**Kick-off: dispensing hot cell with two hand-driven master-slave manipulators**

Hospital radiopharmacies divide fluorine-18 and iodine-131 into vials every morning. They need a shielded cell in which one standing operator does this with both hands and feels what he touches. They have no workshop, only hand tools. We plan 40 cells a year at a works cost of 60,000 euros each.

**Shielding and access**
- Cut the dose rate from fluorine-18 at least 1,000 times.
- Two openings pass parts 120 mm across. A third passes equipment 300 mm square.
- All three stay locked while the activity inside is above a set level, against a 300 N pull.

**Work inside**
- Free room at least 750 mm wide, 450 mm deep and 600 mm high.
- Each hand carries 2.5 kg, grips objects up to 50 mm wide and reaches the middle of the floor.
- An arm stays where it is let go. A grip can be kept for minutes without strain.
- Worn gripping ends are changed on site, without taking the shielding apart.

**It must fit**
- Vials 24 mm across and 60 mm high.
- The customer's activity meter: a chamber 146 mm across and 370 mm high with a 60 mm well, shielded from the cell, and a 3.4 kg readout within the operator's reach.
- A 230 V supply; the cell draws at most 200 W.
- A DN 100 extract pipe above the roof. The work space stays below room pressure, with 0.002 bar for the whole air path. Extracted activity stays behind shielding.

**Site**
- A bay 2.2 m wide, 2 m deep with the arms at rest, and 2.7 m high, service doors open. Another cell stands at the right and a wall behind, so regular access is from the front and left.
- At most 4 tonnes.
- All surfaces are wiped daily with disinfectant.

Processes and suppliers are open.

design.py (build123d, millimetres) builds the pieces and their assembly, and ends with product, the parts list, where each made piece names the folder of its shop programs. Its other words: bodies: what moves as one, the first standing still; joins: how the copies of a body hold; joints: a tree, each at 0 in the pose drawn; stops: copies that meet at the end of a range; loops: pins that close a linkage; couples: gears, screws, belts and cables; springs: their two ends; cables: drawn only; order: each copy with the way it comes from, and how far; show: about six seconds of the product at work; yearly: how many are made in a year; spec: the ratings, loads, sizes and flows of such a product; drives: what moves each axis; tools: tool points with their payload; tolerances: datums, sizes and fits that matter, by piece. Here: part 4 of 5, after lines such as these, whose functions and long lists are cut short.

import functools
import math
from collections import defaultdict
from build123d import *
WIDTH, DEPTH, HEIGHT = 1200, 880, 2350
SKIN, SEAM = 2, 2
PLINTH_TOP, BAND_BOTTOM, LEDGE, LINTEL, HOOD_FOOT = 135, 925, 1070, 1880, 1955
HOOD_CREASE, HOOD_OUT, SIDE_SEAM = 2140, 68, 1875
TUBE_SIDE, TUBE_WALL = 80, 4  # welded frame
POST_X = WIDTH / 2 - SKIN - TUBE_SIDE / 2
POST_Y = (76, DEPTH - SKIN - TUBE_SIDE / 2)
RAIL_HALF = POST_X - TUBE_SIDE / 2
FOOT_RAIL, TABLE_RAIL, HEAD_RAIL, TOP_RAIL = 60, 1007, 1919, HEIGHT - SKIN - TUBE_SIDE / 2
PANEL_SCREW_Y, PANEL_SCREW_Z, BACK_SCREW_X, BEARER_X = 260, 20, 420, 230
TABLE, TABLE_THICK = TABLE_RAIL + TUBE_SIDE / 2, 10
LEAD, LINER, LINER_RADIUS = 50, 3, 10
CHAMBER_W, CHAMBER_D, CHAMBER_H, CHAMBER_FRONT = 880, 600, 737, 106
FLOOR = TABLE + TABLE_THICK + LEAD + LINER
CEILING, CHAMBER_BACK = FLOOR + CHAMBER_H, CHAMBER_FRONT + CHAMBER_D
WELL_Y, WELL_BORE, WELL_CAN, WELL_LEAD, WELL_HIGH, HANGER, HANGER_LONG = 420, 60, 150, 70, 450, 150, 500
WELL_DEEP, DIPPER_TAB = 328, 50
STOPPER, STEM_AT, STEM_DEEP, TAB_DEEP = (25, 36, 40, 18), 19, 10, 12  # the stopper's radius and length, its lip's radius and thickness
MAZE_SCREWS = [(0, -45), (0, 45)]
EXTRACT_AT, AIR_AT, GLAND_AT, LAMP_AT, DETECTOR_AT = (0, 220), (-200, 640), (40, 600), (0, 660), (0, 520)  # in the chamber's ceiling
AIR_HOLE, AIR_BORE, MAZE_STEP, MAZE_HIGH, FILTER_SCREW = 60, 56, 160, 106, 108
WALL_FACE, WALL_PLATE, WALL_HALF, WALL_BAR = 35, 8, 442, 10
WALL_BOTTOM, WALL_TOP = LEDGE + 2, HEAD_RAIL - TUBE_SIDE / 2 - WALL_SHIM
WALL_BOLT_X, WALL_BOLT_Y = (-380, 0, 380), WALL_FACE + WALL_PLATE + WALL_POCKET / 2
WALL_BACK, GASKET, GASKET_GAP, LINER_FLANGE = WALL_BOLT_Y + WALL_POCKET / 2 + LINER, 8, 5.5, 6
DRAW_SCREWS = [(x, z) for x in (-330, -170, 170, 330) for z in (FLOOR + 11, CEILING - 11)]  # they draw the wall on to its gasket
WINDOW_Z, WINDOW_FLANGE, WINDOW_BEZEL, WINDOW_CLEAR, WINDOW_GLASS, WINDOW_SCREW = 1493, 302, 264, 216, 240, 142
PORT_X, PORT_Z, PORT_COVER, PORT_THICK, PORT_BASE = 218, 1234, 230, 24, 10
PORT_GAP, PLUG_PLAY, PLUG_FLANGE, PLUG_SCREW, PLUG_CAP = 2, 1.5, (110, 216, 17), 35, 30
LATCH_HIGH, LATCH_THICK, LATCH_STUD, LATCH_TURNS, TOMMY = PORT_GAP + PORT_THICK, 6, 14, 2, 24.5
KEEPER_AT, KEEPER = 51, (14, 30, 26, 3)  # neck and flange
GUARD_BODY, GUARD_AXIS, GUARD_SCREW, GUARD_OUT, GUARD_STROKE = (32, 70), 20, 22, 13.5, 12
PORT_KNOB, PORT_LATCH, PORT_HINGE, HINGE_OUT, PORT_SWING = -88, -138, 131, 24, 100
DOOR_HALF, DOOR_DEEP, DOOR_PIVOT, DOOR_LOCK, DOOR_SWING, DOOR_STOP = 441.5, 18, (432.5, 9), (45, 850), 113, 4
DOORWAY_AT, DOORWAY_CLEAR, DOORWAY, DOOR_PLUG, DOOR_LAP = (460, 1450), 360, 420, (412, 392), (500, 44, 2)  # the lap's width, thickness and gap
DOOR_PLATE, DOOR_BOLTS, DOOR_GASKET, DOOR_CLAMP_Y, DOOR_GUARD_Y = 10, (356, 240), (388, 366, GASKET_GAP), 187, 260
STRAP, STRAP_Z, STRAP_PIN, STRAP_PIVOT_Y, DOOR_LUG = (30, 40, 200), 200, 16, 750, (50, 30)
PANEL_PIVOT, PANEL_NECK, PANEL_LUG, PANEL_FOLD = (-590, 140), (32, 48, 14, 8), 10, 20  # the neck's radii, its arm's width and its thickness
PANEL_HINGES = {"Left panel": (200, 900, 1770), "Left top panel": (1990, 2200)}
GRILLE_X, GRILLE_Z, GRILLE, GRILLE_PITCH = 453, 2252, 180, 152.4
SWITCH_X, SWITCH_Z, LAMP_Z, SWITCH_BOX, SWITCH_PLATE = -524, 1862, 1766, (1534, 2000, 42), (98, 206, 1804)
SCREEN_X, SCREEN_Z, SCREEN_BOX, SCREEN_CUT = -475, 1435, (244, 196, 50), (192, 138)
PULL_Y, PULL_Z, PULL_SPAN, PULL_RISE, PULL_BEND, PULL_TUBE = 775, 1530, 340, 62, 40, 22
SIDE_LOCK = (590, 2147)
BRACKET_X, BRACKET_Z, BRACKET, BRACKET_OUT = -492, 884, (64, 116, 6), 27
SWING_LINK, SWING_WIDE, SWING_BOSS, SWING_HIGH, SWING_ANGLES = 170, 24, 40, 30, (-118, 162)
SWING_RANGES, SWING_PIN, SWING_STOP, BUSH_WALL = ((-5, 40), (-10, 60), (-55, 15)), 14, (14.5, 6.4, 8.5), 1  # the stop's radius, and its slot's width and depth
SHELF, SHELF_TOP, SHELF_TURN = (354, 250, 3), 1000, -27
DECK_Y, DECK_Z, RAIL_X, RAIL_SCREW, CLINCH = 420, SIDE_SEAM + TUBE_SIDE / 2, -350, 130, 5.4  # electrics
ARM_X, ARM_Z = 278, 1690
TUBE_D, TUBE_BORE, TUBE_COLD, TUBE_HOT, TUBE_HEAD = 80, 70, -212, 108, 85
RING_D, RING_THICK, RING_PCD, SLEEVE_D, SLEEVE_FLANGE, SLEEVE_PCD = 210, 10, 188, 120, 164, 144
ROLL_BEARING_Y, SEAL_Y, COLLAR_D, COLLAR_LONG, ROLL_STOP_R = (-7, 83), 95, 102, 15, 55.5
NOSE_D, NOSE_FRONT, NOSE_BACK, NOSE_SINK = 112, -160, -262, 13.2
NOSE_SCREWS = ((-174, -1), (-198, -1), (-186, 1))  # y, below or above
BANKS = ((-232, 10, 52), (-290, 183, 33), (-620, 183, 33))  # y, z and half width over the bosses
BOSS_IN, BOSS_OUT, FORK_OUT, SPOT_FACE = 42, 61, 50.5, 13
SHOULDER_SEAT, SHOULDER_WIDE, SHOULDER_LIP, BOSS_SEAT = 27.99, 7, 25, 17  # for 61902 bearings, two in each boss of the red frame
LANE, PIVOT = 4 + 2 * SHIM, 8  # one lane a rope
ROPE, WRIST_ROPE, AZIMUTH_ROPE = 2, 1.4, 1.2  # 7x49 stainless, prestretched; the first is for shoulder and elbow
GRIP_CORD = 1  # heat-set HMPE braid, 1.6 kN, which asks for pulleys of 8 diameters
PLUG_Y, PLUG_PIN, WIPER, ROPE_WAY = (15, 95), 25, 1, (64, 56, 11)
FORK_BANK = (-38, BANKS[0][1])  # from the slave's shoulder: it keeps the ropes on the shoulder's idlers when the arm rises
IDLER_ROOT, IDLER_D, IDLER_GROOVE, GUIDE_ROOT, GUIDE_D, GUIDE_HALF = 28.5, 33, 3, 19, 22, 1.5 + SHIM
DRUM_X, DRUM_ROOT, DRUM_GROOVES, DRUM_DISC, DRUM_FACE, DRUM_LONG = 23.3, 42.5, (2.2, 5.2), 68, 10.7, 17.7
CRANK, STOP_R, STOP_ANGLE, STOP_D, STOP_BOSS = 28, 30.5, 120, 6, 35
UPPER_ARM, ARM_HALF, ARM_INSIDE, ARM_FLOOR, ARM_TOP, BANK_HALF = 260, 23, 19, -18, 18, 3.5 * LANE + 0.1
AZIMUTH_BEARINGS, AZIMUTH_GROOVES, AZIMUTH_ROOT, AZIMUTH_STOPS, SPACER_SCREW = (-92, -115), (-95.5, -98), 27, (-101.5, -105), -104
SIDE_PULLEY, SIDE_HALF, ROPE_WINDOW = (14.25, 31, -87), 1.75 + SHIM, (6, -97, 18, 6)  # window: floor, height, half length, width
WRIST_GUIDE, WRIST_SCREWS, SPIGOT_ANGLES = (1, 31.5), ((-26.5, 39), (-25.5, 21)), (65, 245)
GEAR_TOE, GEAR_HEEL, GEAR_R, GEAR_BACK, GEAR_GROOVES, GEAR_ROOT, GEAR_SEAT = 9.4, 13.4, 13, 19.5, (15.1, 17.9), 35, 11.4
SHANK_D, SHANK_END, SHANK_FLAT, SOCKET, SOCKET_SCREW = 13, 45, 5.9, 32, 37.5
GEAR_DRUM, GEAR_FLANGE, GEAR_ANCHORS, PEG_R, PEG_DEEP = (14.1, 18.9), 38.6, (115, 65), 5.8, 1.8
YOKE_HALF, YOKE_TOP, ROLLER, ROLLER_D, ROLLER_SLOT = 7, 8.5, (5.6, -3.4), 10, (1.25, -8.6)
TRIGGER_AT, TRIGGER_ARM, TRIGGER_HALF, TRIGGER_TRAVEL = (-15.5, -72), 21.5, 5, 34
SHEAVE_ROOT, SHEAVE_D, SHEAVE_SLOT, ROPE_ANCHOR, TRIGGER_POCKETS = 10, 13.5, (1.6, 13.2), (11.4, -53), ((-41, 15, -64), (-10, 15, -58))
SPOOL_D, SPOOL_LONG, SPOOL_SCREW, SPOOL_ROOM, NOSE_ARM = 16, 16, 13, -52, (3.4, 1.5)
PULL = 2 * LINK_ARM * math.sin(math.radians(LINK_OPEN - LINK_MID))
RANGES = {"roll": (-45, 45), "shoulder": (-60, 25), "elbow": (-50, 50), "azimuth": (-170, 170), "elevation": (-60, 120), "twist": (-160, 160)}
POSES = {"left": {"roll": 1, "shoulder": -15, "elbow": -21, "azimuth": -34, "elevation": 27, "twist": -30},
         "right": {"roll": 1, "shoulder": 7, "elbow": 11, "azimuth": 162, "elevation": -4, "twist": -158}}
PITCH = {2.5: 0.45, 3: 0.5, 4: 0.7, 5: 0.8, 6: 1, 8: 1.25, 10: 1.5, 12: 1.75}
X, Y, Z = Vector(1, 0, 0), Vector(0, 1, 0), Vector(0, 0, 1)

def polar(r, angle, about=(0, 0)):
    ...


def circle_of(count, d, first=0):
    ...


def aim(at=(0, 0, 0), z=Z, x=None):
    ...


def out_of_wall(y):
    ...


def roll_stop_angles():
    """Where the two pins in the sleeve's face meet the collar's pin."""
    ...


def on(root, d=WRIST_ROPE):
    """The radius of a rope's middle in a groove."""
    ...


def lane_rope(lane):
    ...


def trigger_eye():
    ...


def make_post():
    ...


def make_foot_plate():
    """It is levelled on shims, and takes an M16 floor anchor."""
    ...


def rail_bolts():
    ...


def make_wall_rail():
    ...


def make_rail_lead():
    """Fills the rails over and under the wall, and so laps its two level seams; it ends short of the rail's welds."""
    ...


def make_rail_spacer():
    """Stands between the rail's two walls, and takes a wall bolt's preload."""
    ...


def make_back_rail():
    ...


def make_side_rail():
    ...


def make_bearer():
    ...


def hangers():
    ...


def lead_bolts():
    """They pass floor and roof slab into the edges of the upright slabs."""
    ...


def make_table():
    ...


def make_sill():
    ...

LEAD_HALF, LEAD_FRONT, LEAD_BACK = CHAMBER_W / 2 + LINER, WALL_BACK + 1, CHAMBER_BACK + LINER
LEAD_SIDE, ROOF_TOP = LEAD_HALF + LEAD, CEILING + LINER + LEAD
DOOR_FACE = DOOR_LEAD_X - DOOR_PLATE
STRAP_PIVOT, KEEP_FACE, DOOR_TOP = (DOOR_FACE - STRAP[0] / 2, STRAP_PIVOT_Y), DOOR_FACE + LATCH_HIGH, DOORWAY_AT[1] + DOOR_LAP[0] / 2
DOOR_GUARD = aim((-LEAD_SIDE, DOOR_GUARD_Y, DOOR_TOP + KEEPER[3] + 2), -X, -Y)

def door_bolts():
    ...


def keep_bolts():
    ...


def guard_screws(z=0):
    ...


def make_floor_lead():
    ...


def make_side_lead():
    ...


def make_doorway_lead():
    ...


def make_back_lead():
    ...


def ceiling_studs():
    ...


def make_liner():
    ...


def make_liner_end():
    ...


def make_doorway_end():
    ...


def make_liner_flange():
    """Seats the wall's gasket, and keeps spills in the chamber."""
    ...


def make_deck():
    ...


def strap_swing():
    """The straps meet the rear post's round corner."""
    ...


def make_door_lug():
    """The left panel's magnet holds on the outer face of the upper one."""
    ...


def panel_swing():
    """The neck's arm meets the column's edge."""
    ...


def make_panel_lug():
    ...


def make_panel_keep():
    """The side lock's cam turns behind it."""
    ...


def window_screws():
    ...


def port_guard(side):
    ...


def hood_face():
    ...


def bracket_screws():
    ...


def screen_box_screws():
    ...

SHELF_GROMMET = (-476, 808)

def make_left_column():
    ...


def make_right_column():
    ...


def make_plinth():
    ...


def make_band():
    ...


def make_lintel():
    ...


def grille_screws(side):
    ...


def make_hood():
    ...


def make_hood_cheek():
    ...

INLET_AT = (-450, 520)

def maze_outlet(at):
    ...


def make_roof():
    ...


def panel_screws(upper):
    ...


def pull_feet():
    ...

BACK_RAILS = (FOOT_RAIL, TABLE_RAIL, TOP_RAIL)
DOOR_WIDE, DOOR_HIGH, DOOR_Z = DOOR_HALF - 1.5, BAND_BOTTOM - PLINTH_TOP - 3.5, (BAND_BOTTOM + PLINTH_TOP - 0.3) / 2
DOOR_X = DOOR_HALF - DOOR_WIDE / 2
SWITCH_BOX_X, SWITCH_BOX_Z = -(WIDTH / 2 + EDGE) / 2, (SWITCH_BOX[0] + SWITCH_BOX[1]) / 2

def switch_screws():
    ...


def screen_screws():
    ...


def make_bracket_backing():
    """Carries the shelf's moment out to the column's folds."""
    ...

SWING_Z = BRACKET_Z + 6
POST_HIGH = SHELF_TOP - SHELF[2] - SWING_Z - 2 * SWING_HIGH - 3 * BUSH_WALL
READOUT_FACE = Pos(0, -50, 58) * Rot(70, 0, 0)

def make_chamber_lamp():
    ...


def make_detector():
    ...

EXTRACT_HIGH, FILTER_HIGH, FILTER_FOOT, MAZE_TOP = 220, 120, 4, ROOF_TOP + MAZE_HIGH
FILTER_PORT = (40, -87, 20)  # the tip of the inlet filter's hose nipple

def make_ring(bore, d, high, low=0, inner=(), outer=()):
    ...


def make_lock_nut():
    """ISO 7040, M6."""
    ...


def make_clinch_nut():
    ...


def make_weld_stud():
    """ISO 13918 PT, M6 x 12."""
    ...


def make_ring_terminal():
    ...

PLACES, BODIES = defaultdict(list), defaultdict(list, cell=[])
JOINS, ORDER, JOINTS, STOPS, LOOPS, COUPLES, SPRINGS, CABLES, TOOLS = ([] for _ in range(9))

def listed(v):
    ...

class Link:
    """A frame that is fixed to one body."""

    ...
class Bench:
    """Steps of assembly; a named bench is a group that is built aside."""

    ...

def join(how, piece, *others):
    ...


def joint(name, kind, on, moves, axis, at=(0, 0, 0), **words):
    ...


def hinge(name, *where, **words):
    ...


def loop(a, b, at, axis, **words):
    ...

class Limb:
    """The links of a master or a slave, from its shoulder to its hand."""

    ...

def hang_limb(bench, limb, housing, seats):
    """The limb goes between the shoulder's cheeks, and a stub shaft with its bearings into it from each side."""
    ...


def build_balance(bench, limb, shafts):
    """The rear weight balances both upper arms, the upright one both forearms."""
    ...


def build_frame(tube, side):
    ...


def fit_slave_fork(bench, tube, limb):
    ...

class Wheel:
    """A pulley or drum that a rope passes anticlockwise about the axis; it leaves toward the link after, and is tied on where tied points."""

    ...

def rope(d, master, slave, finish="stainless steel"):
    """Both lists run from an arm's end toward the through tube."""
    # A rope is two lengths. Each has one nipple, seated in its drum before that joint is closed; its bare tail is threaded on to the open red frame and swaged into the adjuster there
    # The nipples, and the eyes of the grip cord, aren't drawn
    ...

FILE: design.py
def string_arm(bench, tube, master, slave):
    """Eleven ropes: two each for shoulder, elbow and azimuth, four for the wrist, one for the grip. What one arm winds on at a pivot, the other pays out."""
    def frame(x, d):
        return [Wheel(tube, (x, y, z), way, on(IDLER_ROOT, d)) for (y, z, _), way in zip(BANKS[::-1], (-X, -X, X))]

    def pivots(limb, x, d=WRIST_ROPE):
        elbow = Wheel(limb.elbow, (x, 0, 0), -X if limb.master else X, on(IDLER_ROOT, d), limb.upper)
        shoulder = Wheel(limb.upper, (x, 0, 0), -X if limb.master else X, on(IDLER_ROOT, d), tube)
        return [elbow, shoulder] + (frame(x, d) if limb.master else [Wheel(limb.shoulder, (x, *FORK_BANK), -X, on(IDLER_ROOT, d))])

    def wrist(limb, s, front):
        x, gear = s * GEAR_GROOVES[not front], limb.gears[s]
        turned_by = limb.pose["elevation"] + s * limb.pose["twist"]
        drum = Wheel(gear, (0, 0, abs(x)), (Z if front else -Z) * s, on(GEAR_ROOT), limb.yoke, 90 + (-turned_by if front else turned_by), Vector(polar(1, GEAR_ANCHORS[front != (s > 0)])))
        return [drum, Wheel(limb.wrist, (x, *WRIST_GUIDE), -X, on(GUIDE_ROOT))] if front else [drum]

    def azimuth(limb, s):
        s *= -1 if limb.master else 1
        drum = Wheel(limb.spindle, (0, 0, AZIMUTH_GROOVES[s < 0]), s * Z, on(AZIMUTH_ROOT, AZIMUTH_ROPE), limb.barrel, 180 - s * limb.pose["azimuth"], Y)
        return [drum, Wheel(limb.barrel, (s * SIDE_PULLEY[0], *SIDE_PULLEY[1:]), X, on(GUIDE_ROOT, AZIMUTH_ROPE))]

    def grip(limb):
        handle = [Wheel(limb.hand, (0, *ROPE_ANCHOR), X, 0), Wheel(limb.trigger, (0, *trigger_eye()), -X, on(SHEAVE_ROOT, GRIP_CORD))]
        guide, stem = Wheel(limb.wrist, (0, *WRIST_GUIDE), -X, on(GUIDE_ROOT, GRIP_CORD)), limb.yoke.point((0, 0, ROLLER[1]))
        side = math.copysign(1, (guide.touch(stem, 1) - stem).dot(limb.yoke.way(Y)))
        roller = Wheel(limb.yoke, (0, side * ROLLER[0], ROLLER[1]), -side * X, on(ROLLER_D, GRIP_CORD))
        return [*(handle if limb.master else [Wheel(limb.spool, (0, 0, SPOOL_SCREW - 1.5), X, 0)]), Wheel(limb.hand, (0, 0, -SHANK_END - 4), X, 0), roller, guide, *pivots(limb, 0, GRIP_CORD)]

    rope(GRIP_CORD, grip(master), grip(slave), "grey plastic")
    for s in (1, -1):
        for lane, front in ((1, True), (2, False)):
            rope(WRIST_ROPE, wrist(master, s, front) + pivots(master, s * lane * LANE), wrist(slave, s, not front) + pivots(slave, s * lane * LANE))
        rope(AZIMUTH_ROPE, *(azimuth(limb, s) + pivots(limb, s * 3 * LANE, AZIMUTH_ROPE) for limb in (master, slave)))
        for k, (z, sense) in enumerate(zip(DRUM_GROOVES, (1, -1))):
            drums = [Wheel(limb.upper if s > 0 else limb.crank, (s * (DRUM_X + z), 0, 0), X * (sense if limb.master else -sense), on(DRUM_ROOT, ROPE), tube, tied=-Y * sense) for limb in (master, slave)]
            rope(ROPE, [drums[0], *frame(s * (4 + k) * LANE, ROPE)], [drums[1]])
    run = (BANKS[1][0] + BANKS[2][0]) / 2  # the adjusters travel up to 100 with their ropes, and have room for 110 each way, but are drawn standing
    bench.put(tube, "Rope adjuster", [aim((k * LANE, run + (25 if k % 2 else -25), BANKS[1][1] + on(IDLER_ROOT, lane_rope(k))), Y) for k in range(-5, 6)], -Z, 60)


def couple_arm(side, cell, tube, master, slave, stops):
    """The operator moves the master's seven joints; ropes and gears bring the slave's along."""
    pose, grip = POSES[side], f"{side} grip"
    span = lambda motion: [a - pose[motion] for a in RANGES[motion]]
    posed = lambda **angles: {f"{side} {motion}": a - pose[motion] for motion, a in angles.items()}
    inward = -105 if side == "left" else 105
    tucked = {**posed(azimuth=inward, elevation=90, twist=0), grip: TRIGGER_TRAVEL}
    after = {"roll": {**tucked, **posed(shoulder=24, elbow=32)}, "shoulder": {**tucked, **posed(elbow=-16, elevation=100)}, "elbow": {**tucked, **posed(shoulder=-11.5, elevation=119, twist=-60)}, "azimuth": {}, "elevation": posed(twist=0), "twist": {}}
    words = lambda motion, holds="hand": {"range": span(motion), "holds_by": holds, **({"after": after[motion]} if after[motion] else {})}
    # The weights hold shoulder and elbow where they are left, within 1 N at the grip
    # The keel balances the roll, and the seal's drag of about 1 N m holds it anywhere in its range
    hinge(f"{side} roll", cell, tube, Y, **words("roll", stops["seal"]))
    for limb in (master, slave):
        name = lambda motion: f"{side} {motion}" if limb.master else f"{limb.name} {motion}"
        for motion, on, moves, axis in (("shoulder", tube, limb.upper, X), ("elbow", tube, limb.crank, X), ("azimuth", limb.barrel, limb.spindle, Z), ("elevation", limb.wrist, limb.yoke, X), ("twist", limb.yoke, limb.hand, Z)):
            hinge(name(motion), on, moves, axis, **(words(motion) if limb.master else {}))
            if not limb.master and motion != "twist":
                COUPLES.append({"follows": name(motion), "drive": f"{side} {motion}", "ratio": 1, "cable": True})
        hinge(f"{limb.name} forearm pivot", limb.upper, limb.elbow, X)
        hinge(f"{limb.name} rod pivot", limb.crank, limb.rod, X)
        loop(limb.rod, limb.elbow, (-DRUM_X - DRUM_FACE - 2, UPPER_ARM, 0), X)
        for gear in limb.gears.values():
            hinge(gear.body, limb.yoke, gear, Z)
    for s in (1, -1):
        COUPLES.append({"follows": master.gears[s].body, "drive": f"{side} twist", "ratio": 1, "between": [master.copy[s], master.copy["output"]]})
        COUPLES.append({"follows": slave.gears[s].body, "drive": master.gears[s].body, "ratio": 1, "cable": True})
    COUPLES.append({"follows": f"{slave.name} twist", "drive": slave.gears[1].body, "ratio": 1, "between": [slave.copy["output"], slave.copy[1]]})
    hinge(grip, master.hand, master.trigger, -X, range=[0, TRIGGER_TRAVEL], holds_by="hand")
    # The trigger draws 25 of cord and the jaws need 17: they shut at 23 degrees, and the rest stretches the cord to give their 40 N. The couple spreads their stroke over all 34
    COUPLES.append({"follows": f"{slave.name} pull", "drive": grip, "ratio": PULL / TRIGGER_TRAVEL, "cable": True})
    copy = master.copy
    meet = {"roll": stops["roll"], "shoulder": [[copy["shoulder drum"], stops[1]]] * 2, "elbow": [[copy["elbow drum"], stops[-1]]] * 2, "azimuth": [[copy["azimuth pin"], copy["azimuth stop"]]] * 2,
            "elevation": [[copy["output"], copy["housing"]]] * 2, "twist": [[copy["peg", 1], copy["twist stop"]]] * 2}
    STOPS.extend({"joint": f"{side} {motion}", "at": at, "between": pair} for motion, pairs in meet.items() for at, pair in zip(span(motion), pairs))
    STOPS.extend({"joint": grip, "at": at, "between": [copy["trigger"], pin]} for at, pin in zip((0, TRIGGER_TRAVEL), copy["trigger stops"]))


def build_arm(bench, cell, side):
    axis = cell.then(Pos(-ARM_X if side == "left" else ARM_X, 0, ARM_Z))
    tube = axis.then(Rot(0, POSES[side]["roll"], 0), f"{side} tube")
    face = aim((0, WALL_FACE, 0), -Y, X)
    wall, turning, stops = axis.then(face), tube.then(face), {}
    bench.put(wall, "Sleeve O-ring", Pos(0, 0, 1.23), Z, 10)
    bench.put(wall, "Wall ring")
    bench.screws(wall, "Button screw M6x16", [(*p, RING_THICK) for p in circle_of(6, RING_PCD, 30)], Z)
    unit = Bench(f"{side} wall unit")
    sleeve = unit.put(wall, "Wall sleeve")
    unit.put(wall, "Sleeve lead", travel=100, glue=sleeve)
    cold_seat, hot_seat = (Pos(0, 0, out_of_wall(y + 10)) for y in ROLL_BEARING_Y)
    ring = unit.bearing("Roll", wall, tube, cold_seat, Z, 30, sleeve)[1]
    aside = Bench(f"{side} plugged tube")
    shaft = aside.put(turning, "Through tube", press=ring)
    plug = aside.put(tube, "Tube plug", come=Y, travel=100, glue=shaft)
    aside.dowel(tube, "3x12", (0, PLUG_PIN, TUBE_D / 2 - 12.3), Z, shaft)
    aside.put(tube, "Rope wiper", come=-Y, travel=240, glue=plug)
    aside.bearing("Roll", wall, tube, hot_seat, Z, 330, sleeve, shaft)  # warmed to 80 C, and pushed on its inner ring down to the tube's head
    unit.bring(aside, turning, -Z, 330)  # a stepped cap pushes on tube and outer ring together; a ring anvil backs the sleeve and both rings of the front bearing
    seal = unit.put(wall, "Shaft seal", Pos(0, 0, out_of_wall(SEAL_Y + 9)), -Z, 15, press=sleeve)  # over a fitting cone on the tube's head
    front = out_of_wall(ROLL_BEARING_Y[0])
    pins = [unit.dowel(wall, "6x24", (*polar(ROLL_STOP_R, a), front - 15), Z, sleeve) for a in roll_stop_angles()]
    collar = unit.put(turning, "Tube collar", Pos(0, 0, front), Z, 215)
    stop = unit.dowel(turning, "6x20", (0, -TUBE_D / 2 - 0.2, front + 6), -Y, collar)
    for way in (X, Y):
        unit.screws(turning, "Set screw M6x10", [way * (TUBE_D / 2 + 9.99) + Z * (front + 8)], way)
    stops.update(seal=[seal, shaft], roll=[[stop, pin] for pin in pins[::-1]])
    bench.bring(unit, wall, Z, 90)
    bench.screws(wall, "Button screw M5x16", [(*p, RING_THICK + 8) for p in circle_of(6, SLEEVE_PCD)], Z)
    master, slave = Limb(tube, side, "master"), Limb(tube, side, "slave")
    hang_limb(bench, slave, fit_slave_fork(bench, tube, slave), [FORK_OUT - SHOULDER_WIDE])
    aside, frame = build_frame(tube, side)
    bench.bring(aside, tube, -Y, 60)
    for y, s in NOSE_SCREWS:
        bench.screws(tube, "Countersunk screw M5x20", [(0, y, s * (NOSE_D / 2 - 1))], s * Z)
    shafts = hang_limb(bench, master, frame, [BOSS_OUT - BOSS_SEAT, BOSS_OUT - SHOULDER_WIDE])
    for s in (1, -1):
        stops[s] = bench.dowel(master.shoulder, "6x28", (s * (DRUM_X + DRUM_FACE - 4), *polar(STOP_R, STOP_ANGLE)), s * X, frame)
    string_arm(bench, tube, master, slave)
    build_balance(bench, master, shafts)
    couple_arm(side, cell, tube, master, slave, stops)


# ---------------------------------------------------------------- cell

def facing(x, y, z):
    return aim((x, y, z), -Y, X)


def build_port(bench, cell, plate, side, word):
    port = cell.then(facing(side * PORT_X, WALL_FACE, PORT_Z) * Rot(0, 0, 90 - 90 * side))
    aside = Bench(f"{word} port base")
    base = aside.put(port, "Port base")
    lugs = aside.put(port, "Hinge lug", [Pos(PORT_HINGE, s * 33, HINGE_OUT) for s in (1, -1)], weld=base)
    aside.put(port, "Latch post", Pos(PORT_LATCH, 0, PORT_BASE), weld=base)
    bench.bring(aside, port, Z)
    join("weld", base, plate)
    return port, lugs


def fit_clamp(bench, post, name, down, pin, **words):
    """A turn-button under a screw knob. The link post stands on the latch post's top, +x toward the door; gives the moves that free the door."""
    latch, knob = post.then(Location(), f"{name} latch"), post.then(aim((0, 0, LATCH_THICK + 1.6), Z, down), f"{name} clamp")
    bench.screws(post, "Set screw M8x35", [(0, 0, 35 - LATCH_STUD)], Z)  # with strong threadlocker
    button = bench.put(latch, "Latch button")
    washer = bench.put(post, "Clamp washer", Pos(0, 0, LATCH_THICK))
    bench.dowel(knob, pin, (-8, 0, TOMMY), X, bench.put(knob, "Clamp knob", travel=20))
    joint(knob.body, "screw", post, knob, Z, pitch=PITCH[8], range=[0, 360 * math.ceil(LATCH_STUD / PITCH[8])], comes_out=True, **words)
    hinge(latch.body, post, latch, Z, after={knob.body: 360 * LATCH_TURNS}, holds_by=[washer, button])
    return {knob.body: 360 * LATCH_TURNS, latch.body: 90}


def fit_guard(bench, link, name, screw):
    """A spring shoots its bolt, and the solenoid draws it only while the detector reads a safe dose rate; gives the move that frees the door."""
    bolt = link.then(Location(), f"{name} guard")
    pair = [bench.place(link, "Guard lock", Location()), bench.place(bolt, "Guard bolt", Location())]
    bench.step(pair, link, [Y * 20, Z * 40], 0)
    bench.screws(link, screw, guard_screws(4), Z)
    return {joint(bolt.body, "slide", link, bolt, Y, (0, 0, GUARD_AXIS), range=[0, GUARD_STROKE], holds_by=pair): GUARD_STROKE}


def hang_port(bench, cell, port, lugs, side, word):
    lid, aside, back = port.then(Location(), f"{word} port cover"), Bench(f"{word} port lid"), PORT_BASE + PORT_GAP
    cover, top = aside.put(lid, "Port cover", Pos(0, 0, back)), back + PORT_THICK
    aside.put(lid, "Hinge leaf", Pos(PORT_HINGE, 0, HINGE_OUT), X, weld=cover)
    upright, tip = lid.then(Rot(0, 0, 90 - 90 * side)), -WALL_PLATE - LEAD
    plug = aside.put(upright, "Port plug", come=-Z)
    aside.screws(upright, "Cap screw M8x45", [(s * PLUG_SCREW, 0, tip + PLUG_CAP + 8) for s in (-1, 1)], -Z, [-Z * 40])
    aside.put(upright, "Plug cap", [Pos(s * PLUG_SCREW, 0, tip) for s in (-1, 1)], -Z, glue=plug)
    aside.put(upright, "Keeper", aim((0, KEEPER_AT, tip), -Z), -Z)
    aside.screws(upright, "Cap screw M8x45", [(0, KEEPER_AT, tip - KEEPER[1] - KEEPER[3])], -Z)
    aside.put(lid, "Port gasket", Pos(0, 0, back), -Z, 120, glue=cover)
    aside.put(lid, "Knob", Pos(PORT_KNOB, 0, top))
    aside.screws(lid, "Cap screw M6x25", [(PORT_KNOB, 0, top + 18.5)], Z)
    bench.bring(aside, port, Z, 160)
    bench.dowel(port, "8x75", (PORT_HINGE, -37.5, HINGE_OUT), Y, lugs)
    free = fit_guard(bench, cell.then(port_guard(side)), f"{word} port", "Button screw M5x8")
    free |= fit_clamp(bench, port.then(Pos(PORT_LATCH, 0, top)), f"{word} port", -side * Y, "4x32")
    hinge(lid.body, port, lid, Y, (PORT_HINGE, 0, HINGE_OUT), range=[0, PORT_SWING], after=free, holds_by="hand")

def build_wall(cell):
    """The shield wall is fitted out, and both arms are strung and balanced in it, before it goes into the cell."""
    # It is bolted in, and comes out forward on a lift truck for an overhaul; tongs are changed through the ports, and the rest is reached by the shield door
    bench = Bench("shield wall")
    plate = bench.put(cell, "Wall plate")
    bars = bench.put(cell, "Wall bar", [Pos(0, WALL_BOLT_Y, z) for z in (WALL_BOTTOM, WALL_TOP - WALL_BAR)], Y, weld=plate)
    ports = {(side, word): build_port(bench, cell, plate, side, word) for side, word in ((-1, "left"), (1, "right"))}
    tubes = [bench.put(port, "Port tube", come=-Z, travel=70, glue=plate) for port, _ in ports.values()]
    bench.put(cell, "Wall lead", come=Y, travel=70, glue=plate)
    aside = Bench("hooded lining")
    lining = aside.put(cell, "Wall lining", glue=bars + tubes)
    hood = aside.put(cell, "Window hood", Pos(0, hood_face(), WINDOW_Z) * Rot(0, 45, 180), Y, weld=lining)
    bench.bring(aside, cell, Y, 80)
    bench.put(cell, "Wall gasket", come=Y, glue=lining)
    window, aside = cell.then(facing(0, WALL_FACE, WINDOW_Z)), Bench("window frame")
    bench.put(window, "Lead glass", Rot(0, 0, 45), Z, 135, glue=hood)
    flange = aside.put(window, "Window flange")
    for k in range(4):
        aside.put(window, "Window bar", Pos(0, 0, 3) * Rot(0, 0, 45 + 90 * k), weld=flange)
    bench.bring(aside, window, Z)
    bench.screws(window, "Button screw M5x10", [(*p, 3) for p in window_screws()], Z)
    for (side, word), (port, lugs) in ports.items():
        hang_port(bench, cell, port, lugs, side, word)
    for side in POSES:
        build_arm(bench, cell, side)
    return bench


DECK_EARTH, PLATE_EARTH = (RAIL_X - 130, DECK_Y + 72, DECK_Z + 3), -72


def earth(bench, link, sheet):
    """A stud of its own for an earth wire; the paint is masked under it."""
    bench.put(link, "Weld stud", travel=10, weld=sheet)
    for piece, z in (("Ring terminal", 1), ("Washer M6", 1.8), ("Lock nut M6", 3.4)):
        bench.put(link, piece, Pos(0, 0, z), Z, 14)


def fill_rail(bench, cell, rail, z):
    aside, middle = Bench(f"lead bar of {rail}"), cell.then(Pos(0, POST_Y[0], z))
    bar = aside.put(middle, "Rail lead", rests=rail)
    aside.put(middle, "Rail spacer", [Pos(Vector(p) + Z * TUBE_WALL) for p in rail_bolts()], Z, TUBE_SIDE, glue=bar)
    bench.bring(aside, cell, X, 2 * RAIL_HALF)


def build_shell(shop, cell):
    """The frame and the fixed skins are welded."""
    posts, middle = {}, sum(POST_Y) / 2
    for s in (-1, 1):
        for y in POST_Y:
            posts[s, y] = shop.put(cell, "Post", Pos(s * POST_X, y, 0), s * X, 100)
            shop.put(cell, "Foot plate", Pos(s * POST_X, y, 0) * Rot(0, 0, 45 + 45 * s if y < middle else 225 - 45 * s), s * X, 160, weld=posts[s, y])
        for z in (FOOT_RAIL, TABLE_RAIL, SIDE_SEAM, TOP_RAIL):
            posts[s, z] = shop.put(cell, "Side rail", Pos(s * POST_X, middle, z) * Rot(0, 0, 90 - 90 * s), s * X, 100, weld=[posts[s, y] for y in POST_Y])
    front, back = ([posts[s, y] for s in (-1, 1)] for y in POST_Y)
    shop.put(cell, "Wall rail", Pos(0, POST_Y[0], FOOT_RAIL), -Y, 100, weld=front)
    shop.put(cell, "Back rail", [Pos(0, POST_Y[1], z) for z in (FOOT_RAIL, TOP_RAIL)], Y, 100, weld=back)
    aside = Bench("table on its rails")  # it is welded before the lead goes into the front rail
    under = [aside.put(cell, piece, Pos(0, y, TABLE_RAIL), Y, weld=ends) for piece, y, ends in zip(("Wall rail", "Back rail"), POST_Y, (front, back))]
    aside.put(cell, "Bearer", [Pos(s * BEARER_X, middle, TABLE_RAIL) for s in (-1, 1)], Z, 100, weld=under)
    table = aside.put(cell, "Table", weld=under)
    aside.put(cell, "Sill", weld=table)
    fill_rail(aside, cell, under[0], TABLE_RAIL)
    shop.bring(aside, cell, Y, 900)
    aside = Bench("filled head rail")
    fill_rail(aside, cell, aside.put(cell, "Wall rail", Pos(0, POST_Y[0], HEAD_RAIL), weld=front), HEAD_RAIL)
    shop.bring(aside, cell, -Y, 100)
    shop.put(cell, "Door lug", [Pos(*STRAP_PIVOT, z - BUSH_WALL) for z in strap_levels()], -Y, weld=back[0])
    shop.put(cell, "Panel lug", [Pos(*PANEL_PIVOT, z) for levels in PANEL_HINGES.values() for z in levels], Y, weld=front[0])
    shop.put(cell, "Panel keep", Pos(-WIDTH / 2, 0, 0), -X, weld=posts[-1, TOP_RAIL])
    deck = shop.put(cell, "Deck", weld=[posts[s, SIDE_SEAM] for s in (-1, 1)])
    shop.put(cell, "Clinch nut M4", [aim((RAIL_X + s * RAIL_SCREW, DECK_Y, DECK_Z), -Z) for s in (-1, 1)], -Z, 5, press=deck)
    earth(shop, cell.then(aim(DECK_EARTH, Z, X)), deck)
    aside = Bench("left column with nuts")
    columns = [aside.put(cell, "Left column", weld=posts[-1, POST_Y[0]])]
    aside.put(cell, "Clinch nut M4", [aim((x, SKIN, z), Y) for x, z in screen_box_screws()], Y, 5, press=columns[0])
    shop.bring(aside, cell, -X - Y * 0.2, 200)
    columns.append(shop.put(cell, "Right column", come=X - Y * 0.2, travel=200, weld=posts[1, POST_Y[0]]))
    shop.put(cell, "Bracket backing", facing(BRACKET_X, SKIN + BRACKET[2], BRACKET_Z), [Y * 2, Z * 1200], weld=columns[0])
    for piece in ("Plinth", "Band", "Lintel"):
        shop.put(cell, piece, come=-Y, weld=columns)
    cheeks = [shop.put(cell, "Hood cheek", Pos(x, 0, 0), s * X, weld=posts[s, POST_Y[0]]) for s, x in ((-1, -WIDTH / 2), (1, WIDTH / 2 - SKIN))]
    hood = shop.put(cell, "Hood", come=-Y, travel=100, weld=cheeks)
    shop.put(cell, "Roof", weld=[hood, posts[-1, TOP_RAIL], posts[1, TOP_RAIL]])
    return table


def fit_boxes(shop, cell):
    """The screen's box laps over the wall, and so is screwed on: it comes off before the wall does."""
    aside = Bench("switch box with nuts")
    box = aside.put(cell, "Switch box", Pos(SWITCH_BOX_X, -SWITCH_BOX[2], SWITCH_BOX_Z), weld="Left column-1")
    aside.put(cell, "Clinch nut M4", [aim((SWITCH_X + x, SKIN - SWITCH_BOX[2], SWITCH_PLATE[2] + z), Y) for x, z in switch_screws()], Y, 5, press=box)
    shop.bring(aside, cell, -Y, 40)
    aside = Bench("screen box with nuts")
    box = aside.put(cell, "Screen box", Pos(SCREEN_X, -SCREEN_BOX[2], SCREEN_Z))
    aside.put(cell, "Clinch nut M4", [aim((SCREEN_X + x, SKIN - SCREEN_BOX[2], SCREEN_Z + z), Y) for x, z in screen_screws()], Y, 5, press=box)
    aside.put(cell, "Screen back", come=Y, weld=box)
    shop.bring(aside, cell, -Y, 40)
    shop.screws(cell, "Button screw M4x8", [(x, -SKIN, z) for x, z in screen_box_screws()], -Y, [-Y * 60])


def bolts(shop, link, piece, points, out, then=()):
    """M10 screws on washers; the points lie on the face that they clamp."""
    shop.put(link, "Washer M10", [aim(p, out) for p in points], out, 10)
    shop.screws(link, piece, [Vector(p) + out * 2 for p in points], out, then)


def build_chamber(shop, cell, table):
    """The slabs are bolted to each other and to the table; the liner is bedded in them."""
    floor = shop.put(cell, "Floor lead", come=Y, travel=850, rests=table)
    aside = Bench("chamber")
    liner = aside.put(cell, "Liner")
    ends = [aside.put(cell, piece, Pos(x, 0, 0), way, weld=liner) for piece, x, way in (("Doorway end", -LEAD_HALF, -X), ("Liner end", CHAMBER_W / 2, X))]
    hanging = lambda drop: [aim((*p, CEILING - drop), -Z) for p in ceiling_studs()]
    aside.put(cell, "Weld stud", hanging(0), -Z, 10, weld=liner)
    aside.put(cell, "Chamber lamp", Pos(*LAMP_AT, CEILING), -Z)
    aside.put(cell, "Detector", Pos(*DETECTOR_AT, CEILING), -Z)
    aside.put(cell, "Washer M6", hanging(3), -Z, 14)
    aside.put(cell, "Lock nut M6", hanging(4.6), -Z, 14)
    aside.put(cell, "Liner flange", come=-Y, travel=20, weld=[liner, *ends])
    shop.bring(aside, cell, Y, 850)
    join("glue", liner, floor)
    shop.put(cell, "Doorway lead", come=Y, travel=900, glue=ends[0])
    shop.put(cell, "Side lead", Pos(LEAD_HALF, 0, 0), Y, 900, glue=ends[1])
    shop.put(cell, "Back lead", come=Y, travel=250, glue=liner)
    bolts(shop, cell, "Cap screw M10x80", [(*p, TABLE) for p in lead_bolts()], -Z, [-Z * 100, Y * 850])
    roof = shop.put(cell, "Roof lead", come=Y, travel=850, glue=liner)
    bolts(shop, cell, "Cap screw M10x70", [(*p, ROOF_TOP) for p in lead_bolts()], Z, [Z * 80, Y * 850])
    for at in (EXTRACT_AT, AIR_AT):
        shop.put(cell, "Air maze", Pos(*at, ROOF_TOP), [Z * 100, Y * 800], glue=[roof, liner])
    shop.put(cell, "Extract filter", Pos(*EXTRACT_AT, CEILING), [-Z * 60, -Y * 400])
    shop.put(cell, "Gland", aim((*GLAND_AT, CEILING), -Z), [-Z * 60, -Y * 750])
    shop.put(cell, "Gland nut", Pos(*GLAND_AT, CEILING + LINER), Z, 60)
    shop.put(cell, "Cable maze", Pos(*GLAND_AT, ROOF_TOP), [Z * 25, Y * 400], glue=roof)
    shop.put(cell, "Well liner", Pos(0, WELL_Y, FLOOR), [Z * 380, -Y * 600], glue=liner)
    dipper = cell.then(Pos(0, WELL_Y, FLOOR - WELL_DEEP))  # it only rests in the well, and a tong lifts it out
    aside, seat = Bench("dipper with its stopper"), WELL_DEEP + 2
    stem = aside.put(dipper, "Dipper", Pos(0, 0, 1))
    stopper = aside.put(dipper, "Dipper stopper", Pos(0, 0, seat), glue=stem, rests="Well liner-1")
    aside.put(dipper, "Dipper tab", Pos(0, 0, seat + STOPPER[3] - TAB_DEEP), glue=stopper)
    shop.bring(aside, dipper, [Z * (WELL_DEEP + 40), -Y * 600])
    shop.put(cell, "Vial", Pos(*VIAL_AT, FLOOR), rests=liner)
    low, aside = TABLE - WELL_HIGH, Bench("meter well")
    platform = aside.put(cell, "Well platform", Pos(0, WELL_Y, low))
    aside.put(cell, "Cable maze", aim((0, WELL_Y, low - TABLE_THICK), -Z, X), -Z)
    bolts(aside, cell, "Cap screw M10x80", [(x, WELL_Y + y, low - TABLE_THICK - LEAD - 20) for x, y in MAZE_SCREWS], -Z)
    well = aside.put(cell, "Lead well", Pos(0, WELL_Y, low), rests=platform)
    aside.put(cell, "Ion chamber", Pos(0, WELL_Y, low + WELL_LEAD), Z, 400, rests=well)
    shop.put(cell, "Hanger rod", [Pos(*p, TABLE + TABLE_THICK) for p in hangers()], -Z)
    shop.bring(aside, cell, -Z, 470)
    shop.put(cell, "Nut M10", [Pos(*p, low - TABLE_THICK - 8.4) for p in hangers()], -Z, 35)


def strap_levels():
    return [DOORWAY_AT[1] + side * STRAP_Z - STRAP[1] / 2 for side in (-1, 1)]


def build_shield_door(shop, cell):
    """The way in for shielded pots and equipment, and to the lamp, the detector, the filter and the slave arms."""
    door, aside = cell.then(Location(), "shield door"), Bench("shield door leaf")
    plate = aside.put(door, "Door plate")
    straps = aside.put(door, "Door strap", [Pos(*STRAP_PIVOT, z) for z in strap_levels()], -X, weld=plate)
    for strap, z in zip(straps, strap_levels()):
        for level, way in ((z, -Z), (z + STRAP[1], Z)):
            aside.put(door, "Door bush", aim((*STRAP_PIVOT, level), way), way, 20, press=strap)
    lead = aside.put(door, "Door lead", come=X)
    aside.screws(door, "Cap screw M10x30", [(DOOR_FACE, *p) for p in door_bolts()], -X)
    aside.put(door, "Door gasket", come=X, glue=aside.put(door, "Door lining", come=X, glue=lead))
    aside.put(door, "Keeper", Pos(-LEAD_SIDE - GUARD_AXIS, DOOR_GUARD_Y, DOOR_TOP - KEEPER[1]), glue=lead)
    shop.bring(aside, cell, -X, 200)
    for k, z in enumerate(strap_levels()):
        shop.dowel(cell, f"{STRAP_PIN}x70", (*STRAP_PIVOT, z - BUSH_WALL - DOOR_LUG[1]), Z, f"Door lug-{k + 1}")
    post, aside = cell.then(aim((KEEP_FACE, DOOR_CLAMP_Y, DOORWAY_AT[1]), -X, Y)), Bench("door keep with post")
    aside.put(post, "Latch post", weld=aside.put(cell, "Door keep"))
    shop.bring(aside, cell, -X, 120)
    shop.screws(cell, "Cap screw M10x50", [(KEEP_FACE, *p) for p in keep_bolts()], -X)
    panel = {"left panel": 90}
    free = panel | fit_guard(shop, cell.then(DOOR_GUARD), door.body, "Button screw M5x16") | fit_clamp(shop, post.then(Pos(0, 0, LATCH_HIGH)), door.body, Y, "4x50", after=panel)
    hinge(door.body, cell, door, -Z, (*STRAP_PIVOT, DOORWAY_AT[1]), range=[0, strap_swing()], after=free, holds_by="hand", lifts_off=True)  # open, a hoist lifts it off its two upright pins


def fit_lock(shop, sheet, fixed, turning, way=(-Z * 26,)):
    """Its parts are one bought unit; the ring clamps the sheet, and comes with the cam along the way."""
    pair = [shop.place(fixed, "Lock", Location(), clamp=sheet), shop.place(turning, "Lock wing", Location())]
    shop.step(pair, fixed, Z, 40)
    shop.put(fixed, "Lock ring", Pos(0, 0, -SKIN - 6), list(way))
    shop.put(turning, "Lock cam", come=list(way))
    shop.screws(turning, "Button screw M5x10", [(0, 0, -25.2)], -Z, way)
    return pair


def build_doors(shop, cell):
    stop = shop.put(cell, "Door stop", come=[-Z * 20, -Y * 60], weld="Band-1")
    first = {"left": {"door lock": 90, "right door": 90}, "right": {"door lock": 90}}
    for side, word in ((-1, "left"), (1, "right")):
        door, (x, y) = cell.then(Pos(side * DOOR_X, 0, DOOR_Z), f"{word} door"), DOOR_PIVOT
        shop.put(cell, "Door washer", Pos(side * x, y, PLINTH_TOP), Z, 10)
        leaf = shop.put(door, f"{word.title()} door", come=-Y)
        if side < 0:
            shop.put(door, "Door tab", Pos(DOOR_X, 0, 0), [Y * 10, X * 150, -Y * 300], weld=leaf)
        shop.put(cell, "Door washer", Pos(side * x, y, BAND_BOTTOM - 1.6), -Y, 30)
        shop.put(cell, "Door pin", Pos(side * x, y, BAND_BOTTOM + SKIN), Z, 15, rests="Band-1")
        shop.put(door, "Door pin", Pos(side * (x - DOOR_X), y, SKIN - DOOR_HIGH / 2), Z, 15, rests=leaf)
        hinge(door.body, cell, door, side * Z, (side * (x - DOOR_X), y, 0), range=[0, DOOR_SWING], after=first[word], holds_by="hand")
        STOPS.append({"joint": door.body, "at": 0, "between": [leaf, stop]})
    lock = door.then(facing(DOOR_LOCK[0] - DOOR_X, 0, DOOR_LOCK[1] - DOOR_Z))
    wing = lock.then(Location(), "door lock")
    hinge(wing.body, lock, wing, -Z, range=[0, 90], holds_by=fit_lock(shop, leaf, lock, wing, (-Z * 130, X * 300, -Z * 800)))


def build_shelf(shop, cell):
    aside, lower = Bench("shelf bracket"), cell.then(Pos(BRACKET_X, -BRACKET_OUT, SWING_Z))
    plate = aside.put(cell, "Bracket plate", facing(BRACKET_X, 0, BRACKET_Z))
    eye = aside.put(lower, "Bracket lug", come=-Y, weld=plate)
    shop.bring(aside, cell, -Y)
    shop.screws(cell, "Button screw M5x16", [(x, -BRACKET[2], z) for x, z in bracket_screws()], -Y)
    bend = SWING_ANGLES[1] - SWING_ANGLES[0]
    for name, turn, swing in zip(("inner link", "outer link", "top"), (SWING_ANGLES[0], bend, bend + SWING_RANGES[1][0] - SWING_RANGES[2][0]), SWING_RANGES):
        _, bush = [shop.put(lower, "Shelf bush", aim((0, 0, z), way), way, 15, press=eye) for z, way in ((0, Z), (-SWING_HIGH, -Z))]
        aside, upper, end = Bench(f"pinned {name}"), lower.then(Pos(0, 0, BUSH_WALL) * Rot(0, 0, turn), f"shelf {name}"), -SWING_HIGH - 2 * BUSH_WALL - 2
        if name == "top":
            top = Link(upper.body, Pos(upper.point((0, 0, POST_HIGH + SHELF[2]))) * Rot(0, 0, SHELF_TURN))
            shelf = aside.put(top, "Shelf")
            eye = aside.put(upper, "Shelf post", come=-Z, weld=shelf)
        else:
            eye = aside.put(upper, "Swing link", Pos(0, 0, SWING_HIGH))
        aside.put(upper, "Shelf pin", come=-Z, press=eye)
        aside.dowel(upper, "6x20", (SWING_STOP[0], 0, 11), -Z, eye)
        shop.bring(aside, cell, Z)
        ring = shop.put(upper, "Friction ring", Pos(0, 0, end + 1), -Z, 10)
        shop.put(upper, "Shelf washer", aim((0, 0, end), -Z), -Z, 10)
        shop.screws(upper, "Button screw M8x12", [(0, 0, end - 2)], -Z)
        hinge(upper.body, lower, upper, Z, range=list(swing), holds_by=[ring, bush])
        lower = upper.then(Pos(SWING_LINK, 0, SWING_HIGH))
    readout = top.then(Pos(10, 0, 0))
    shop.step([shop.place(readout, "Readout", Location(), rests=shelf), shop.place(readout, "Readout screen", READOUT_FACE)], cell, Z, 40)
    return readout


RAIL_UNITS = {"Terminals": (-100, 48), "Breaker": (-56, 75), "Power supply": (-12, 108), "Controller": (62, 82), "Pressure alarm": (127, 48)}  # place on the rail, height
VIAL_AT = (-120, 330)


def build_electrics(shop, cell):
    deck = cell.then(Pos(RAIL_X, DECK_Y, DECK_Z + 3))
    rail = shop.put(deck, "DIN rail")
    shop.screws(deck, "Button screw M4x6", [(s * RAIL_SCREW, 0, 1) for s in (-1, 1)], Z)
    for piece, (x, _) in RAIL_UNITS.items():
        shop.put(deck, piece, Pos(x, 0, 0), clamp=rail)
    shop.put(cell, "Gland", Pos(*INLET_AT, HEIGHT))
    shop.put(cell, "Gland nut", Pos(*INLET_AT, HEIGHT - SKIN - 6), [-Z * 110, Y * 250])
    shop.put(cell, "Grommet", [facing(x, 0, z) for x, z in (SHELF_GROMMET, (SWITCH_X, SCREEN_Z))], -Y, 10)
    for side in (-1, 1):
        shop.put(cell, "Fan", facing(side * GRILLE_X, SKIN - HOOD_OUT, GRILLE_Z), [Y * 34, -side * X * 60, -Z * 100, Y * 950])
        shop.put(cell, "Grille", facing(side * GRILLE_X, -HOOD_OUT, GRILLE_Z), -Y)
        shop.screws(cell, "Button screw M4x12", [(x, -HOOD_OUT - SKIN, z) for x, z in grille_screws(side)], -Y)
    panel, aside = cell.then(facing(SWITCH_X, -SWITCH_BOX[2], SWITCH_PLATE[2])), Bench("switch panel")
    earth(aside, panel.then(aim((0, PLATE_EARTH, 0), -Z, X)), aside.put(panel, "Switch plate"))
    switch = Pos(0, SWITCH_Z - SWITCH_PLATE[2], SKIN)
    lamp = Pos(0, LAMP_Z - SWITCH_PLATE[2], SKIN)
    for at, pieces in ((switch, ["Switch front", "Switch knob"]), (lamp, ["Lamp holder", "Lamp lens"])):
        aside.unit(panel, pieces, at, Z, 60)
        aside.put(panel, "Ring nut", at * Pos(0, 0, -SKIN - 6), -Z, 60)
    aside.put(panel, "Switch body", switch, -Z)
    shop.bring(aside, panel, Z)
    shop.screws(panel, "Button screw M4x6", [(*p, SKIN) for p in switch_screws()], Z)
    panel = cell.then(facing(SCREEN_X, -SCREEN_BOX[2], SCREEN_Z))
    plate = shop.put(panel, "Screen plate")
    shop.screws(panel, "Button screw M4x6", [(*p, SKIN) for p in screen_screws()], Z)
    join("glue", shop.unit(panel, ["Touch panel", "Touch screen"], Pos(0, 0, SKIN), Z, 40, clamp=plate), "Touch screen-1")


def fit_filters(shop, cell):
    """Both are screwed on their mazes, and are changed through the upper left door."""
    for piece, at in (("Inlet filter", AIR_AT), ("Extract unit", EXTRACT_AT)):
        seat = cell.then(Pos(*maze_outlet(at), MAZE_TOP))
        unit = shop.put(seat, piece, come=[Z * 5, Y * 45, -X * 600])
        shop.screws(seat, "Button screw M6x16", [(side * FILTER_SCREW, 0, FILTER_FOOT) for side in (-1, 1)], Z)
    shop.put(seat, "Extract duct", Pos(0, 0, EXTRACT_HIGH), Z, 160, rests=unit)


def hang_panel(shop, cell, piece, **words):
    door, aside = cell.then(Location(), piece.lower()), Bench(f"{piece.lower()} with necks")
    sheet, levels = aside.put(door, piece, Pos(-WIDTH / 2, 0, 0)), PANEL_HINGES[piece]
    aside.put(door, "Panel neck", [Pos(*PANEL_PIVOT, z + 1.6) for z in levels], X, weld=sheet)
    shop.put(cell, "Door washer", [Pos(*PANEL_PIVOT, z) for z in levels], [Z * 2, Y * 50, -X * 100])
    shop.bring(aside, cell, [Y * 40, -X * 100])
    for z in levels:
        shop.dowel(cell, "6x20", (*PANEL_PIVOT, z - PANEL_LUG), Z, f"Panel lug-{sum(PANEL_HINGES.values(), ()).index(z) + 1}", [Z * 24, X * 84, Y * 800])
    hinge(door.body, cell, door, Z, (*PANEL_PIVOT, levels[0]), range=[0, panel_swing()], holds_by="hand", **words)
    return door, sheet


def close_cell(shop, cell):
    """The two left panels are service doors: the lower one covers the shield door, the upper one the filters and the electrics."""
    door, sheet = hang_panel(shop, cell, "Left panel", lifts_off=True)  # it hangs on three upright pins
    shop.put(door, "Pull handle", aim((-WIDTH / 2, PULL_Y, PULL_Z), -X, Z), -X)
    shop.screws(door, "Button screw M8x12", [(SKIN - WIDTH / 2, *p) for p in pull_feet()], X, [X * 120, Y * 150])
    shop.put(door, "Panel magnet", aim((SKIN - WIDTH / 2, STRAP_PIVOT_Y + 25, strap_levels()[1] - DOOR_LUG[1] / 2), X), [-Z * 40, X * 120, Y * 150], glue=sheet)
    door, sheet = hang_panel(shop, cell, "Left top panel", after={"side lock": 90})
    lock = door.then(aim((-WIDTH / 2, *SIDE_LOCK), -X, -Y))
    wing = lock.then(Location(), "side lock")
    hinge(wing.body, lock, wing, -Z, range=[0, 90], holds_by=fit_lock(shop, sheet, lock, wing))
    for piece in ("Right panel", "Right top panel"):
        shop.put(cell, piece, Pos(WIDTH / 2 - SKIN, 0, 0), X)
    shop.screws(cell, "Button screw M4x8", [(WIDTH / 2, *p) for p in panel_screws(False) + panel_screws(True)], X)
    shop.put(cell, "Back panel", come=Y)
    shop.screws(cell, "Button screw M4x8", [(s * BACK_SCREW_X, DEPTH, z) for s in (-1, 1) for z in BACK_RAILS], Y)


def lead_to(d, *points, finish="grey rubber"):
    """An electric cable through (point, direction) pairs; a third entry names a body other than the cell."""
    CABLES.append({"d": d, "finish": finish, "through": [[(*body, "cell")[0], listed(Vector(p)), listed(Vector(way).normalized())] for p, way, *body in points]})


def wire_cell(readout):
    def terminal(unit, dx, dy, way):
        x, high = RAIL_UNITS[unit]
        return (RAIL_X + x + dx, DECK_Y + dy, DECK_Z + 3 + high), way * Z

    def column(x, z, way):
        """Up (way 1) or down behind the left column, and across the hood."""
        points = [((x, 20, z), way * Z), ((x, 20, 1990), way * Z), ((x + 70, 10, 2090), way * (X + Z * 0.4)), ((x + 150, 150, 2130), way * Y)]
        return points[::way]

    def into_chamber(u, v, *inside):
        """Four cables lie side by side in the cable maze and the gland."""
        x, y, lane = GLAND_AT[0] + 2.2 * u, GLAND_AT[1] + 2.2 * v, 2 * v + u
        groove = (GLAND_AT[0] - 90, GLAND_AT[1] + 2.2 * v, ROOF_TOP + 10 + 2.2 * u)
        lead_to(4, terminal("Controller", 10 - 7 * lane, 32, 1), ((-135 - 3 * lane, 505, 1990), X + Y - Z), (groove, X), ((x - 14, *groove[1:]), X), ((x, y, ROOF_TOP - 8), -Z), ((x, y, CEILING - 24), -Z), *inside)

    shelf = lambda p, way: (readout.point(p), readout.way(way), readout.body)
    grommet = lambda dx: (SHELF_GROMMET[0] + dx, 0, SHELF_GROMMET[1])
    lead_to(9, ((*INLET_AT, HEIGHT + 18), -Z), ((*INLET_AT, HEIGHT - 40), -Z), terminal("Terminals", 0, 32, -1), finish="black rubber")
    lead_to(7, terminal("Terminals", -12, -32, 1), *column(SWITCH_X - 10, 1920, -1)[:3], ((SWITCH_X - 10, 12, 1930), -Z), ((SWITCH_X - 10, 6, SWITCH_Z + 24), -Z))
    lead_to(7, ((SWITCH_X + 4, 6, SWITCH_Z + 24), Z), ((SWITCH_X + 4, 12, 1930), Z), *column(SWITCH_X + 4, 1920, 1)[1:], terminal("Breaker", 0, -32, -1))
    lead_to(6, terminal("Breaker", 0, 32, 1), ((RAIL_X - 34, DECK_Y + 32, DECK_Z + 150), X), terminal("Power supply", 0, 32, -1))
    lead_to(5, terminal("Power supply", 0, -32, 1), ((RAIL_X + 10, DECK_Y - 32, DECK_Z + 150), X), terminal("Controller", -35, -32, -1))
    lead_to(4, terminal("Controller", -22, -32, 1), *column(SWITCH_X + 38, 1810, -1), ((SWITCH_X + 11, 0, LAMP_Z), -X))
    lead_to(6, terminal("Controller", -9, -32, 1), *column(SWITCH_X + 52, 1540, -1), ((SWITCH_X, 18, SCREEN_Z + 25), -Z), ((SWITCH_X, SKIN - SCREEN_BOX[2] + 24, SCREEN_Z), -Y))
    for side, dx in ((-1, 4), (1, 17)):
        lead_to(4, terminal("Controller", dx, -32, 1), ((dx - 300, 240, 2150), -Y), ((side * 30 - 290, 60, 2200), side * X - Y), ((side * (GRILLE_X - GRILLE / 2 + 3), 18 - HOOD_OUT, GRILLE_Z), side * X))
    lead_to(6, terminal("Breaker", -11, 0, 1), ((RAIL_X + 15, DECK_Y, DECK_Z + 175), X), terminal("Controller", 32, 0, -1))
    lug = Vector(DECK_EARTH) + Vector(21.5, 0, 3)
    lead_to(3.6, (lug, X), (lug + Vector(40, 0, 45), Z), terminal("Terminals", 13, 38, -1), finish="green rubber")
    lug = Vector(SWITCH_X + 21.5, 3 - SWITCH_BOX[2], SWITCH_PLATE[2] + PLATE_EARTH)
    lead_to(3.6, terminal("Terminals", 13, -32, 1), *column(SWITCH_X + 24, 1790, -1), (lug + Vector(9, 26, 0), -Y), (lug, -X), finish="green rubber")
    lead_to(6, terminal("Controller", 32, -32, 1), ((-225, 350, 2060), -Y), ((-225, EXTRACT_AT[1] + 95, 2060), -Y))
    into_chamber(-1, 1, ((LAMP_AT[0] + 30, LAMP_AT[1] - 15, CEILING - 16), Y))
    into_chamber(1, 1, ((DETECTOR_AT[0] + 65, DETECTOR_AT[1] + 60, CEILING - 50), -Y), ((DETECTOR_AT[0] + 10, DETECTOR_AT[1] + 20, CEILING - 16), -Y))
    for side in (-1, 1):  # each ends in a plug on its lock, so that the wall can come out
        plug = (port_guard(side) * Pos(0, GUARD_BODY[1], 8)).position
        into_chamber(side, -1, ((side * 90, 540, CEILING - 45), -Y), ((side * 90, 180, CEILING - 10), -Y), ((side * 120, WALL_BACK + 4, 1750), -Z), ((plug.X, WALL_BACK + 4, 1490), -Z), (plug, -Z))
    plug = (DOOR_GUARD * Pos(0, GUARD_BODY[1], 12)).position
    lead_to(4, terminal("Controller", -35, 0, 1), ((-420, 350, 2060), -X - Y * 0.5), ((plug.X, plug.Y, ROOF_TOP + 50), -Z), (plug, -Z))
    x, port = RAIL_X + RAIL_UNITS["Pressure alarm"][0], Vector(*maze_outlet(AIR_AT), MAZE_TOP) + Vector(*FILTER_PORT)
    lead_to(6, ((x, DECK_Y + 45, DECK_Z + 27), Y), (port + Vector(48, -44, -40), Y * 0.4 + Z * 0.8 - X), (port, Y), finish="white rubber")  # the pressure alarm's hose
    low = TABLE - WELL_HIGH
    lead_to(5, ((0, WELL_Y, low + WELL_LEAD), -Z), ((0, WELL_Y, low - 2), -Z), ((-14, WELL_Y, low - 20), -X), ((-90, WELL_Y, low - 20), -X), ((-400, 150, 600), Z - X), ((-468, 40, 760), Z), (grommet(4), -Y), ((-520, -34, 812), -X), ((-556, -32, 880), Z), ((-556, -62, 1015), Z), shelf((74, 70, 62), -X), finish="white rubber")
    lead_to(6, terminal("Breaker", 11, 0, 1), *column(SWITCH_X - 52, 930, -1), ((-520, 30, 815), X - Z), (grommet(-4), -Y), ((-522, -22, 815), -X), ((-564, -18, 880), Z), ((-564, -36, 1030), Z), shelf((74, 40, 120), -X), finish="black rubber")


def build_cell():
    shop, cell = Bench(), Link("cell")
    build_chamber(shop, cell, build_shell(shop, cell))
    shop.bring(build_wall(cell), cell, -Y, 700)
    for level in sorted({z for _, z in DRAW_SCREWS}):
        shop.screws(cell, "Button screw M5x16", [(x, WALL_BACK + GASKET_GAP + LINER_FLANGE, z) for x, z in DRAW_SCREWS if z == level], Y, [Y * 490, Z * (DOORWAY_AT[1] - level), -X * 1000])
    shop.put(cell, "Wall shim", [Pos(x, WALL_BOLT_Y, WALL_TOP) for x in WALL_BOLT_X], -Y, 110)
    bolts(shop, cell, "Cap screw M10x120", [(x, WALL_BOLT_Y, TABLE - TUBE_SIDE) for x in WALL_BOLT_X], -Z, [-Z * 100, -Y * 150])
    bolts(shop, cell, "Cap screw M10x100", [(x, WALL_BOLT_Y, HEAD_RAIL + TUBE_SIDE / 2) for x in WALL_BOLT_X], Z, [Z * 60, Y * 900])
    build_shield_door(shop, cell)
    fit_boxes(shop, cell)
    build_doors(shop, cell)
    build_electrics(shop, cell)
    fit_filters(shop, cell)
    wire_cell(build_shelf(shop, cell))
    close_cell(shop, cell)


build_cell()


def copies(piece, shape):
    return [place * shape for place in PLACES[piece]]


if __name__ == "__main__":
    assembly = Compound(children=[
        *copies("Post", make_post()),  # Post
        *copies("Foot plate", make_foot_plate()),  # Foot plate
        *copies("Side rail", make_side_rail()),  # Side rail
        *copies("Wall rail", make_wall_rail()),  # Wall rail
        *copies("Back rail", make_back_rail()),  # Back rail
        *copies("Bearer", make_bearer()),  # Bearer
        *copies("Table", make_table()),  # Table
        *copies("Sill", make_sill()),  # Sill
        *copies("Rail lead", make_rail_lead()),  # Rail lead
        *copies("Rail spacer", make_rail_spacer()),  # Rail spacer
        *copies("Door lug", make_door_lug()),  # Door lug
        *copies("Panel lug", make_panel_lug()),  # Panel lug
        *copies("Panel keep", make_panel_keep()),  # Panel keep
        *copies("Deck", make_deck()),  # Deck
        *copies("Clinch nut M4", make_clinch_nut()),  # Clinch nut M4
        *copies("Weld stud", make_weld_stud()),  # Weld stud
        *copies("Ring terminal", make_ring_terminal()),  # Ring terminal
        *copies("Washer M6", make_ring(6.4, 12, 1.6)),  # Washer M6
        *copies("Lock nut M6", make_lock_nut()),  # Lock nut M6
        *copies("Left column", make_left_column()),  # Left column
        *copies("Right column", make_right_column()),  # Right column
        *copies("Bracket backing", make_bracket_backing()),  # Bracket backing
        *copies("Plinth", make_plinth()),  # Plinth
        *copies("Band", make_band()),  # Band
        *copies("Lintel", make_lintel()),  # Lintel
        *copies("Hood cheek", make_hood_cheek()),  # Hood cheek
        *copies("Hood", make_hood()),  # Hood
        *copies("Roof", make_roof()),  # Roof
        *copies("Floor lead", make_floor_lead()),  # Floor lead
        *copies("Liner", make_liner()),  # Liner
        *copies("Doorway end", make_doorway_end()),  # Doorway end
        *copies("Liner end", make_liner_end()),  # Liner end
        *copies("Chamber lamp", make_chamber_lamp()),  # Chamber lamp
        *copies("Detector", make_detector()),  # Detector
        *copies("Liner flange", make_liner_flange()),  # Liner flange
        *copies("Doorway lead", make_doorway_lead()),  # Doorway lead
        *copies("Side lead", make_side_lead()),  # Side lead
        *copies("Back lead", make_back_lead()),  # Back lead
        *copies("Washer M10", make_ring(10.5, 20, 2)),  # Washer M10
